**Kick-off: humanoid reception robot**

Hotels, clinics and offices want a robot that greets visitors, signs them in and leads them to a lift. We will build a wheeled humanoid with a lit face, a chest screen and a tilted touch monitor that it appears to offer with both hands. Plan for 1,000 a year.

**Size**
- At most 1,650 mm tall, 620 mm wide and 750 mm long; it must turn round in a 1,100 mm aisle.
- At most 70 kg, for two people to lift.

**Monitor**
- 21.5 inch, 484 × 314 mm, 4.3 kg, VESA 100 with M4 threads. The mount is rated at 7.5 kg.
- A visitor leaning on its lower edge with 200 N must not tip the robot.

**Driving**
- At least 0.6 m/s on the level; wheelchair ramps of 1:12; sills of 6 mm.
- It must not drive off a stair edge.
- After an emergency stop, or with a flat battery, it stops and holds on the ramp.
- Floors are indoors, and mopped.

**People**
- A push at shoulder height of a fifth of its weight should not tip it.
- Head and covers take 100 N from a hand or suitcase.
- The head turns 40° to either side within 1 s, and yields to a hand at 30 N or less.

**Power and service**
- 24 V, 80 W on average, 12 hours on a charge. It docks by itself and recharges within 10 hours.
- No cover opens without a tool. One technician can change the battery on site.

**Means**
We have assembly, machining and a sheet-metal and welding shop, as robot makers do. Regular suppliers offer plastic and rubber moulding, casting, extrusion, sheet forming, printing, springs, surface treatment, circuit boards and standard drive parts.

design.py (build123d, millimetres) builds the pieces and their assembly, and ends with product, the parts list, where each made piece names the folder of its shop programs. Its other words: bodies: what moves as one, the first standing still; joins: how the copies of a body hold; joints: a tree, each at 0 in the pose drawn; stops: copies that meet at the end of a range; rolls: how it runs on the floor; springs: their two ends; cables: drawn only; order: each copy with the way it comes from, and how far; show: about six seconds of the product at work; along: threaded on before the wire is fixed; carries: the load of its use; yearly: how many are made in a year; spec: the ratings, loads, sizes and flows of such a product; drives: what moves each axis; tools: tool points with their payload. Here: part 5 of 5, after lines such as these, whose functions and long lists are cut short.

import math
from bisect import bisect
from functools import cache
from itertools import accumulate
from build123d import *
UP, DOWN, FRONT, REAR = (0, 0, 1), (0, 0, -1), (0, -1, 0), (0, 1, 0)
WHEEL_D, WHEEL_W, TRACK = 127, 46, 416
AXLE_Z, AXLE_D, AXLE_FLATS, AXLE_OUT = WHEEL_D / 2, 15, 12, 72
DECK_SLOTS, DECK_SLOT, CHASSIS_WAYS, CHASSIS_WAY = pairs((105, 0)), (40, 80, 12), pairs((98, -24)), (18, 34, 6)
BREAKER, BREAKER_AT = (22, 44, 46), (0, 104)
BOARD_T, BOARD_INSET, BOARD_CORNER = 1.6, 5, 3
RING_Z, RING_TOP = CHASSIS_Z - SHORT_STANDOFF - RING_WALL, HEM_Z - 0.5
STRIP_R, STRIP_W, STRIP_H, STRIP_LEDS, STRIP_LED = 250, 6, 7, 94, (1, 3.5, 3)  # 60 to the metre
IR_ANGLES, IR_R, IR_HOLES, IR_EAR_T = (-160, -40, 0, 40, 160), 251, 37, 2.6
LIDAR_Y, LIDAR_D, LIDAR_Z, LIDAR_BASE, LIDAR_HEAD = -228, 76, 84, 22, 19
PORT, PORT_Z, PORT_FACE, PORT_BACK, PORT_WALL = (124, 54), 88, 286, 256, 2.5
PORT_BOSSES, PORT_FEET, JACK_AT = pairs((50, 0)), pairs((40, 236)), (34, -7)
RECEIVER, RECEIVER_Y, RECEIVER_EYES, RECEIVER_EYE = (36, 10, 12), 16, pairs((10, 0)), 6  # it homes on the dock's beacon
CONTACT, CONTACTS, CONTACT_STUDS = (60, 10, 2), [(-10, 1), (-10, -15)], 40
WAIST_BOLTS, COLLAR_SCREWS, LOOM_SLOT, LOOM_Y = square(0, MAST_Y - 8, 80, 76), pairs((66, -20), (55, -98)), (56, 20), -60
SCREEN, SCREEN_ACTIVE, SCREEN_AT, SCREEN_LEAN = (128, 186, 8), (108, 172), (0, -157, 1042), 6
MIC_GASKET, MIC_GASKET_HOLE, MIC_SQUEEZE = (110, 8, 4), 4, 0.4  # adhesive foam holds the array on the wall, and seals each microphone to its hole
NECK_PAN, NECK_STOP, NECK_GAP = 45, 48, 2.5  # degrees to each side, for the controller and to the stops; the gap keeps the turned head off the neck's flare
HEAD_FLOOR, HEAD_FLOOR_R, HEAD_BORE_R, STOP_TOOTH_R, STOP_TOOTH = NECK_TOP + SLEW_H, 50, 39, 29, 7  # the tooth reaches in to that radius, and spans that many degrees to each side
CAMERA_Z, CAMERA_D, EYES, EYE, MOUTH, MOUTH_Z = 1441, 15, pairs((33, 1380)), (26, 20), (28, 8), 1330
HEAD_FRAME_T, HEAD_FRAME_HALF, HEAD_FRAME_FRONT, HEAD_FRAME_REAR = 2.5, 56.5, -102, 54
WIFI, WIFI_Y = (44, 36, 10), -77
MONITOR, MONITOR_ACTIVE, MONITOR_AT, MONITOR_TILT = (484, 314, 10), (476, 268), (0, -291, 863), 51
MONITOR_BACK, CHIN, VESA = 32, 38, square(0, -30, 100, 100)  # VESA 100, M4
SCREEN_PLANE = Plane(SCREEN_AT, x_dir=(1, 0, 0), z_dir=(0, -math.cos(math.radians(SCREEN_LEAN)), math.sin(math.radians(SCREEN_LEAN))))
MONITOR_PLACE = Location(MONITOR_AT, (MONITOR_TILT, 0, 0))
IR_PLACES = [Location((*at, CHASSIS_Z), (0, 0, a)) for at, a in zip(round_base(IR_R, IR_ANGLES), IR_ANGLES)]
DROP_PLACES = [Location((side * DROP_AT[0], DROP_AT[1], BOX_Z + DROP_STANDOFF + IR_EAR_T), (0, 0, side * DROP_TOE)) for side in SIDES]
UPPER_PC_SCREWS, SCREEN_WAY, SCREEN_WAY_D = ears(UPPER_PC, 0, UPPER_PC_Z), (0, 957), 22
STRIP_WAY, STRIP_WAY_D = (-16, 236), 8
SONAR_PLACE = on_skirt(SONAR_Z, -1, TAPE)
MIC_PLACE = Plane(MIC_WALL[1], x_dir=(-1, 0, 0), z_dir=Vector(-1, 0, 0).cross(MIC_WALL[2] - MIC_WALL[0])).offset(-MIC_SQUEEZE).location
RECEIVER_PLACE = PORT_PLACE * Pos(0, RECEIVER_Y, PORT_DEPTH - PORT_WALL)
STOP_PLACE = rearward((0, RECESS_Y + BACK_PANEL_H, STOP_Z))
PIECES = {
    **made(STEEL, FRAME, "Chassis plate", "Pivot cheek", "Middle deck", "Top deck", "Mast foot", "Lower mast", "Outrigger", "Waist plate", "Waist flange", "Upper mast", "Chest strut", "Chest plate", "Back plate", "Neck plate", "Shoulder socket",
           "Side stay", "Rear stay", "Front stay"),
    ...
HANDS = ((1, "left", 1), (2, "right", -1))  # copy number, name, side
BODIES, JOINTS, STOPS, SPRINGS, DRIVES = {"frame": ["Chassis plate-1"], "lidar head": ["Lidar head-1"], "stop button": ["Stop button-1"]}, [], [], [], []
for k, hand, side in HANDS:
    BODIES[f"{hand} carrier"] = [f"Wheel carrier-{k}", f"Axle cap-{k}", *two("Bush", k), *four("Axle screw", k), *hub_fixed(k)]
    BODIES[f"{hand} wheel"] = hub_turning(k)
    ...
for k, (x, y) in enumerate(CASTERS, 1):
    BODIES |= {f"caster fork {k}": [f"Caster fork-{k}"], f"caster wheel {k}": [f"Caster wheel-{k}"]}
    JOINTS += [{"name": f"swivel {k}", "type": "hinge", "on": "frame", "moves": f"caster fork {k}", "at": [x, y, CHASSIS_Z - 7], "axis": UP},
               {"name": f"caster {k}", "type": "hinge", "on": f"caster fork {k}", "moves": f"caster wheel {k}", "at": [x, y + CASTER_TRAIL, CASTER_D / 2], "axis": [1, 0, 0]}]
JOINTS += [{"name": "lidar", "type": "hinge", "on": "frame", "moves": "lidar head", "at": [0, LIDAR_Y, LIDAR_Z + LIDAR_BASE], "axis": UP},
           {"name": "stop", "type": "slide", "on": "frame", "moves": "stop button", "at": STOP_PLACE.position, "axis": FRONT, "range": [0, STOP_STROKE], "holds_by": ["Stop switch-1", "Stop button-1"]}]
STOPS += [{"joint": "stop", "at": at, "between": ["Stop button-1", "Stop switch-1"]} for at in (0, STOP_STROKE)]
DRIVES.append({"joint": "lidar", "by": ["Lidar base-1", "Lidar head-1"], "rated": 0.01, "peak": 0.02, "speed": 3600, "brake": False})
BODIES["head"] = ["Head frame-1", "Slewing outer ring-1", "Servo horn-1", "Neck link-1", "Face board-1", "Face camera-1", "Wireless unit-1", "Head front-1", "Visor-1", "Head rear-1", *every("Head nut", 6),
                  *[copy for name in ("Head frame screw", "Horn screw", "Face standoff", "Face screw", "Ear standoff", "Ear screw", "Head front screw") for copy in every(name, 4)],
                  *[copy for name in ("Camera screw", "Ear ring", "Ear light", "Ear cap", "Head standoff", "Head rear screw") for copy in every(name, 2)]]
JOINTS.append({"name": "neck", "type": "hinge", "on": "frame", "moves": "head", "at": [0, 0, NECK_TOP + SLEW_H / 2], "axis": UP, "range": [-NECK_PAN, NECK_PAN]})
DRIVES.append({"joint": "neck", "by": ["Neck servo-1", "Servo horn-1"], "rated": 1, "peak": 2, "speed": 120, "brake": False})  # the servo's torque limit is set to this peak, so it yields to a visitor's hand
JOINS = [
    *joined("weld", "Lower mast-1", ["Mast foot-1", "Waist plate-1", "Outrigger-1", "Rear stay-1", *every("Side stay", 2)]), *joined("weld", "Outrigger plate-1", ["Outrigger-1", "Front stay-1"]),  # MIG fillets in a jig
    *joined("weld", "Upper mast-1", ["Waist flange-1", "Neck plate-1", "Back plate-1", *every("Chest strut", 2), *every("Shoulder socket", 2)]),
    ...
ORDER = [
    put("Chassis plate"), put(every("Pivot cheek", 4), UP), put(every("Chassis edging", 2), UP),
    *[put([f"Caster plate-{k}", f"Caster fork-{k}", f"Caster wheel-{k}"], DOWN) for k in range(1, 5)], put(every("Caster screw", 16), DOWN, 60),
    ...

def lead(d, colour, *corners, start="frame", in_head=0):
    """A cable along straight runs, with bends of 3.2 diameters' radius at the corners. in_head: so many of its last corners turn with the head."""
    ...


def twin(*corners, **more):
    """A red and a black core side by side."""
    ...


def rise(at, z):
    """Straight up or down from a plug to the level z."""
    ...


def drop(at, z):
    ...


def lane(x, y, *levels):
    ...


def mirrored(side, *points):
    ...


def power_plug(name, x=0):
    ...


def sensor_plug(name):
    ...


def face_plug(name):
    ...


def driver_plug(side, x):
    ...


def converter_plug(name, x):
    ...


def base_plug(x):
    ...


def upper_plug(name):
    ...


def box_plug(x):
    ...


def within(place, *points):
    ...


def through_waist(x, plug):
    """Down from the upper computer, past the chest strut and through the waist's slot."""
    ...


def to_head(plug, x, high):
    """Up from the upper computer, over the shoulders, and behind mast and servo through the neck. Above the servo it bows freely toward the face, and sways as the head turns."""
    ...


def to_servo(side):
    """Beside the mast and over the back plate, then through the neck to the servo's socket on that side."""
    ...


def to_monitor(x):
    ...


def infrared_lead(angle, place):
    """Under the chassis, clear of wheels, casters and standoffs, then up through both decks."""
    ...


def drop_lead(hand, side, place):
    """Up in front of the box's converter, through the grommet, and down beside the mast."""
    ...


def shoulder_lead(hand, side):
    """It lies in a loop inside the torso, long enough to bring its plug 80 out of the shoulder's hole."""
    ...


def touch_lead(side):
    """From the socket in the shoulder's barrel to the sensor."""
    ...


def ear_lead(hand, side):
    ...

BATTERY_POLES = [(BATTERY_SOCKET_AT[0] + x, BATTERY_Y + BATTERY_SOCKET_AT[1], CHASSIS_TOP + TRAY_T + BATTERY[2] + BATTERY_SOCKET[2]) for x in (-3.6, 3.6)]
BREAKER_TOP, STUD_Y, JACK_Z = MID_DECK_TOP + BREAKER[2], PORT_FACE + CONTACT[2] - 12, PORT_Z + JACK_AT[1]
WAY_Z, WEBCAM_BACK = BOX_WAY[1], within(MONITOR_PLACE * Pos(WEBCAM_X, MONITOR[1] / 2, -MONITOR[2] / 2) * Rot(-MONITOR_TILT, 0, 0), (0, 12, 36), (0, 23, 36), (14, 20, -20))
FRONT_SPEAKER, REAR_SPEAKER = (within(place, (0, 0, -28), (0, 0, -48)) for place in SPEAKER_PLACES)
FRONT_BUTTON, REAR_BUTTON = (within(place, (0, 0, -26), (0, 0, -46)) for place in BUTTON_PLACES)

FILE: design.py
# Rails
#   24 V battery, 25 A: pack > breaker > power board (4 mm2, XT60). The dock contacts charge it with 6.25 A and the socket with 5 A, each through a fuse and diodes of its own, so neither battery nor cord makes the bare contacts live.
#   24 V main, 25 A: relay K1, whose coil the rear power button closes (three wires: feed, coil, and ground for its lamp); it feeds the three converters (5 A fuse each) and K2.
#   24 V drive, 2 x 4.2 A, 2 x 12 A peak, and 2 x 0.3 A for the brakes: relay K2; 15 A fuse and 2 x 2.5 mm2 (XT30) to each driver. The computers stay on.
#     The neck servo, 0.5 A and 1.1 A at its torque limit, hangs on the same rail by a resettable fuse of 1.5 A and 2 x 0.34 mm2 (PH 2), so the stop button cuts it too.
#   12 V, 10 A: converter > base computer 1.3 A, upper computer 1.5 A with what hangs on it.
#   5 V, 5 A: converter > sensor board > infrared sensors and sonar 0.4 A, light strip 1.4 A.     20 V, 4.5 A: converter in the box > monitor, 1.5 A.
#   Ground meets the frame at one place: the power board's plated fixing hole.
# Stop circuit
#   The stop switch's first contact feeds K2's coil and, while run is high, the resistors that charge the drivers. K2 closes only while the controller holds run high and the drive rail has stood charged for 0.4 s or more.
#   Its second contact feeds the transistor that gives both drivers 24 V of enable (10 mA), which is on only while K2's coil is; the sensor board reads that contact and the drive rail back.
#   Run rests low: a controller that is starting, without 5 V or reset by its watchdog leaves the drive rail dead and the wheels braked, and so does a plugged-in cord.
#   After a stop the controller withholds run until it is reset on the screen.
# Drives, sensors and switches
#   Hub motors, brakes, Hall sensors, encoders: a driver each, by one cable (3 x 1.5 mm2, 2 x 0.25 mm2 and signals) through the axle. CAN comes from the sensor board and enable from the power board; one lead takes both on to the second driver.
#   To be pushed, it frees the brakes from the screen; without power they slip at 80 N.
#   It runs 0.7 m/s only ahead and while both drop sensors see floor; 0.4 on ramps, 0.2 over sills, and 0.15 backward, where the sensors in the base ring give the only warning.
#   Neck servo, with its own driver and absolute encoder: one socket takes 24 V from the power board, the other RS-485 from the upper computer. It needs no brake: its axis is upright.
#   Lidar and its motor: USB to the base computer.     Five infrared and two drop sensors, sonar, dock receiver, light strip: a plug each on the sensor board, which is on the base computer's USB.
#   Battery, drive rail, dock and cord voltage: the sense lead from the power board to the sensor board.
#   Upper computer (Ethernet to the base computer): chest screen, monitor (HDMI, and USB for touch), both cameras, wireless unit, microphones, speakers, touch sensors (an M8 plug at each shoulder), front button, face board > ears.
# The loom is tied to pillars, mast and stays, and each lead to a skirt half has slack and a plug; ties and those plugs are left out
CABLES = [
    lead(4.5, "red", *rise(BATTERY_POLES[0], 230), (16, 160, 272), *drop((0, BREAKER_AT[1] + 12, BREAKER_TOP), 272)),
    lead(4.5, "red", *rise((0, BREAKER_AT[1] - 12, BREAKER_TOP), 270), *drop(power_plug("battery", -3.6), 270)),
    lead(4.5, "black", *rise(BATTERY_POLES[1], 230), (44, 160, 258), *drop(power_plug("battery", 3.6), 258)),
    *[lead(2.5, colour, (30, STUD_Y, PORT_Z + rim), (30, 234, PORT_Z + rim), (102, 226, 110 + z), (102, 190, 160 + z), *lane(102, 22 + z / 2, 160 + z, 236 - z / 2), *drop(power_plug("dock", z / 3.2), 236 - z / 2))
      for colour, z, (_, rim) in zip(("red", "black"), (8, -8), CONTACTS)],
    lead(4, "black", (-JACK_AT[0], PORT_FACE - 13, JACK_Z), (-JACK_AT[0], 236, JACK_Z), (-104, 226, 105), (-104, 185, 145), *lane(-104, 32, 145, 254), *drop(power_plug("socket"), 254)),
    *[lead(6, "black", *rise(power_plug(hand), 250), *drop(driver_plug(side, -28), 250)) for _, hand, side in HANDS],
    *[lead(7, "black", *mirrored(side, (TRACK / 2, 0, AXLE_Z), *lane(113, 0, AXLE_Z, 105), (119, 12, 150), *lane(114, 2, 185, 262)), *drop(driver_plug(side, 34), 262), start=f"{hand} carrier") for _, hand, side in HANDS],
    lead(4, "black", *rise(power_plug("5 V"), 246), *drop(converter_plug("5 V", -20), 246)),
    lead(4, "black", *rise(power_plug("12 V"), 242), *drop(converter_plug("12 V", 20), 242)),
    lead(4, "black", *rise(power_plug("20 V"), 268), *lane(-90, 12, 268, 390), (-44, -74, 500), (-34, -80, WAY_Z - 5), (-3, -160, WAY_Z - 5), *drop(box_plug(-3), WAY_Z - 5)),
    lead(4, "black", *rise(converter_plug("5 V", 16), 275), *lane(112, 26, 275, 385), *drop(sensor_plug("5 V"), 385)),
    lead(4, "black", *rise(converter_plug("12 V", -8), 274), *lane(-106, 24, 274, 394), *drop(base_plug(-52), 394)),
    lead(5, "black", *through_waist(-21, "12 V"), *lane(-35, -58, 700, 450), *lane(-98, 32, 400, 286), *drop(converter_plug("12 V", 4), 286)),
    lead(3, "grey", *REAR_BUTTON, (60, 50, 480), *lane(90, 14, 400, 292), *drop(power_plug("button"), 292)),
    lead(4, "yellow", *within(STOP_PLACE, (0, -10, -32)), (0, 21, 900), (-26, 8, 880), *lane(-14, LOOM_Y + 5, 868, 800), *lane(-29, -50, 700, 452), (-70, -44, 432), *lane(-120, -8, 420, 290), *drop(power_plug("stop"), 290)),
    lead(4, "grey", *rise(power_plug("sense"), 256), *lane(-114, -28, 256, 402), *drop(sensor_plug("sense"), 402)),
    lead(3, "grey", *within(RECEIVER_PLACE, (0, 0, -RECEIVER[2]), (0, 0, -RECEIVER[2] - 34)), (-100, 230, 150), (-100, 190, 168), *lane(-92, 22, 168, 334), (-72, 68, 352), *drop(sensor_plug("dock"), 352)),
    lead(3, "grey", *rise(sensor_plug("CAN"), 378), *lane(-110, -14, 378, 278), *drop(driver_plug(-1, 10), 278)),
    lead(3, "yellow", *rise(power_plug("enable"), 240), *drop(driver_plug(-1, -10), 240)),
    lead(3, "grey", *rise(driver_plug(-1, -38), 234), *drop(driver_plug(1, -38), 234)),
    lead(3, "grey", *rise(sensor_plug("USB"), 376), *drop(base_plug(48), 376)),
    lead(4, "grey", (0, LIDAR_Y + LIDAR_D / 2, 92), (0, -150, 92), *lane(-91, -31, 92, 350), *drop(base_plug(-40), 350)),
    *[infrared_lead(angle, place) for angle, place in zip(IR_ANGLES, IR_PLACES)],
    *[drop_lead(hand, side, place) for (_, hand, side), place in zip(HANDS, DROP_PLACES)],
    *twin((STRIP_WAY[0], STRIP_R - STRIP_W / 2, RING_Z - 4), *lane(*STRIP_WAY, RING_Z - 4, 37), (-35, 200, 37), (-45, 20, 37), *lane(-CHASSIS_WAYS[0][0], -14, 37, 340), (-76, 0, 340), (-72, 110, 345), *drop(sensor_plug("strip"), 345)),
    lead(3, "grey", *within(SONAR_PLACE, (0, 0, -12.6), (0, 0, -35)), (46, -70, 420), (36, 20, 400), *drop(sensor_plug("sonar"), 395)),
    lead(5, "blue", *through_waist(23, "Ethernet"), (34, -66, 700), *drop(base_plug(34), 420)),
    lead(6, "black", *through_waist(16, "HDMI"), (16, LOOM_Y - 10, WAY_Z - 1), (6, -160, WAY_Z - 1), (6, -264, WAY_Z - 1), *to_monitor(3)[1:]),
    lead(3.5, "black", *through_waist(9, "monitor touch"), (9, LOOM_Y - 10, WAY_Z + 8), (1, -160, WAY_Z + 8), (1, -250, WAY_Z + 8), *to_monitor(-20)),
    lead(4, "black", box_plug(20), (*box_plug(20)[:2], 730), *to_monitor(20)[1:]),
    lead(3, "black", *through_waist(3, "webcam"), (-2, -100, WAY_Z + 30), (-6, -170, WAY_Z + 4), (-6, -222, WAY_Z + 4), (5, -223, WAY_Z + 18), (60, -224, WAY_Z + 16), (116, -226, WAY_Z + 10), (116, -316, 680), (140, -322, 690),
         *within(MONITOR_PLACE, (170, -125, -MONITOR_BACK - 4), (130, 70, -MONITOR_BACK - 4)), *WEBCAM_BACK[::-1]),  # its loop hangs beside the box
    *twin(*through_waist(-2, "front speaker"), (-14, -80, 740), (-42, -104, 690), (-42, -104, 570), *FRONT_SPEAKER[::-1]),
    *twin(*through_waist(-13, "rear speaker"), (-42, -50, 720), (-40, 40, 520), *REAR_SPEAKER[::-1]),
    lead(3, "grey", *through_waist(-7, "button"), *FRONT_BUTTON[::-1]),
    lead(4, "grey", *rise(upper_plug("screen"), SCREEN_WAY[1]), *within(SCREEN_PLANE.location, (0, SCREEN_WAY[1] - SCREEN_AT[2] - 1, -SCREEN[2]))),
    lead(4, "grey", *rise(upper_plug("microphones"), 1135), *within(MIC_PLACE, (40, 0, 24), (40, 0, MIC_GASKET[2] + BOARD_T))),
    *[run for _, hand, side in HANDS for run in (shoulder_lead(hand, side), touch_lead(side))],
    lead(3, "black", *to_head("wireless", 0, 1386), *drop((0, WIFI_Y + 10, HEAD_FLOOR + HEAD_FRAME_T + WIFI[2]), 1386), in_head=2),
    lead(3, "black", *to_head("camera", 4, 1404), *drop((0, HEAD_FRAME_FRONT - 12, CAMERA_Z - 13), 1404), in_head=2),
    lead(3, "grey", *to_head("face", -4, 1392), (-4, -76, 1392), (0, -94, face_plug("host")[2]), face_plug("host"), in_head=3),
    lead(3, "black", *rise(power_plug("neck"), 284), *lane(120, -8, 284, 420), (70, -44, 432), *lane(29, -50, 452, 700), *lane(14, LOOM_Y + 5, 800, 868), (33, -48, 900), *to_servo(1)),
    lead(3, "grey", *rise(upper_plug("neck"), 1124), (-33, -70, 1140), *to_servo(-1)),
    *[core for _, hand, side in HANDS for core in ear_lead(hand, side)],
]

product = {
    "name": "Humanoid reception service robot",
    "yearly": 1000,
    "pieces": PIECES,
    "bodies": BODIES,
    "joins": JOINS,
    "joints": JOINTS,
    "stops": STOPS,
    "springs": SPRINGS,
    "drives": DRIVES,
    "rolls": {"along": FRONT, "wheels": [[f"{hand} wheel", f"Tyre-{k}"] for k, hand, _ in HANDS] + [[f"caster {k}", f"Caster wheel-{k}"] for k in range(1, 5)]},
    # The front mount is rated 7.5 kg, of which the monitor takes 4.3; the whole rating is laid on top of it
    "tools": [{"on": "Monitor stand-1", "at": MONITOR_AT, "payload_kg": 7.5}],
    "carries": [{"on": ["Monitor stand-1"], "newtons": 75}],
    "cables": CABLES,
    "order": ORDER,
    "show": [{"light": True, "seconds": 0.5}, {"move": {"roll": 700, "lidar": 1440, "neck": NECK_PAN}, "seconds": 2.5}, {"move": {"lidar": 2160, "neck": -NECK_PAN}, "seconds": 1.2},
             {"move": {f"swivel {k}": 180 for k in range(1, 5)}, "seconds": 0.5}, {"move": {"roll": 0, "lidar": 3600, "neck": 0}, "seconds": 2.5}],
    "spec": {"size": [560, None, 1500], "grams": 63600, "volts": 24, "watts": 80, "run_hours": 12, "mates": [["Monitor stand-1", "VESA 100"]]},
}
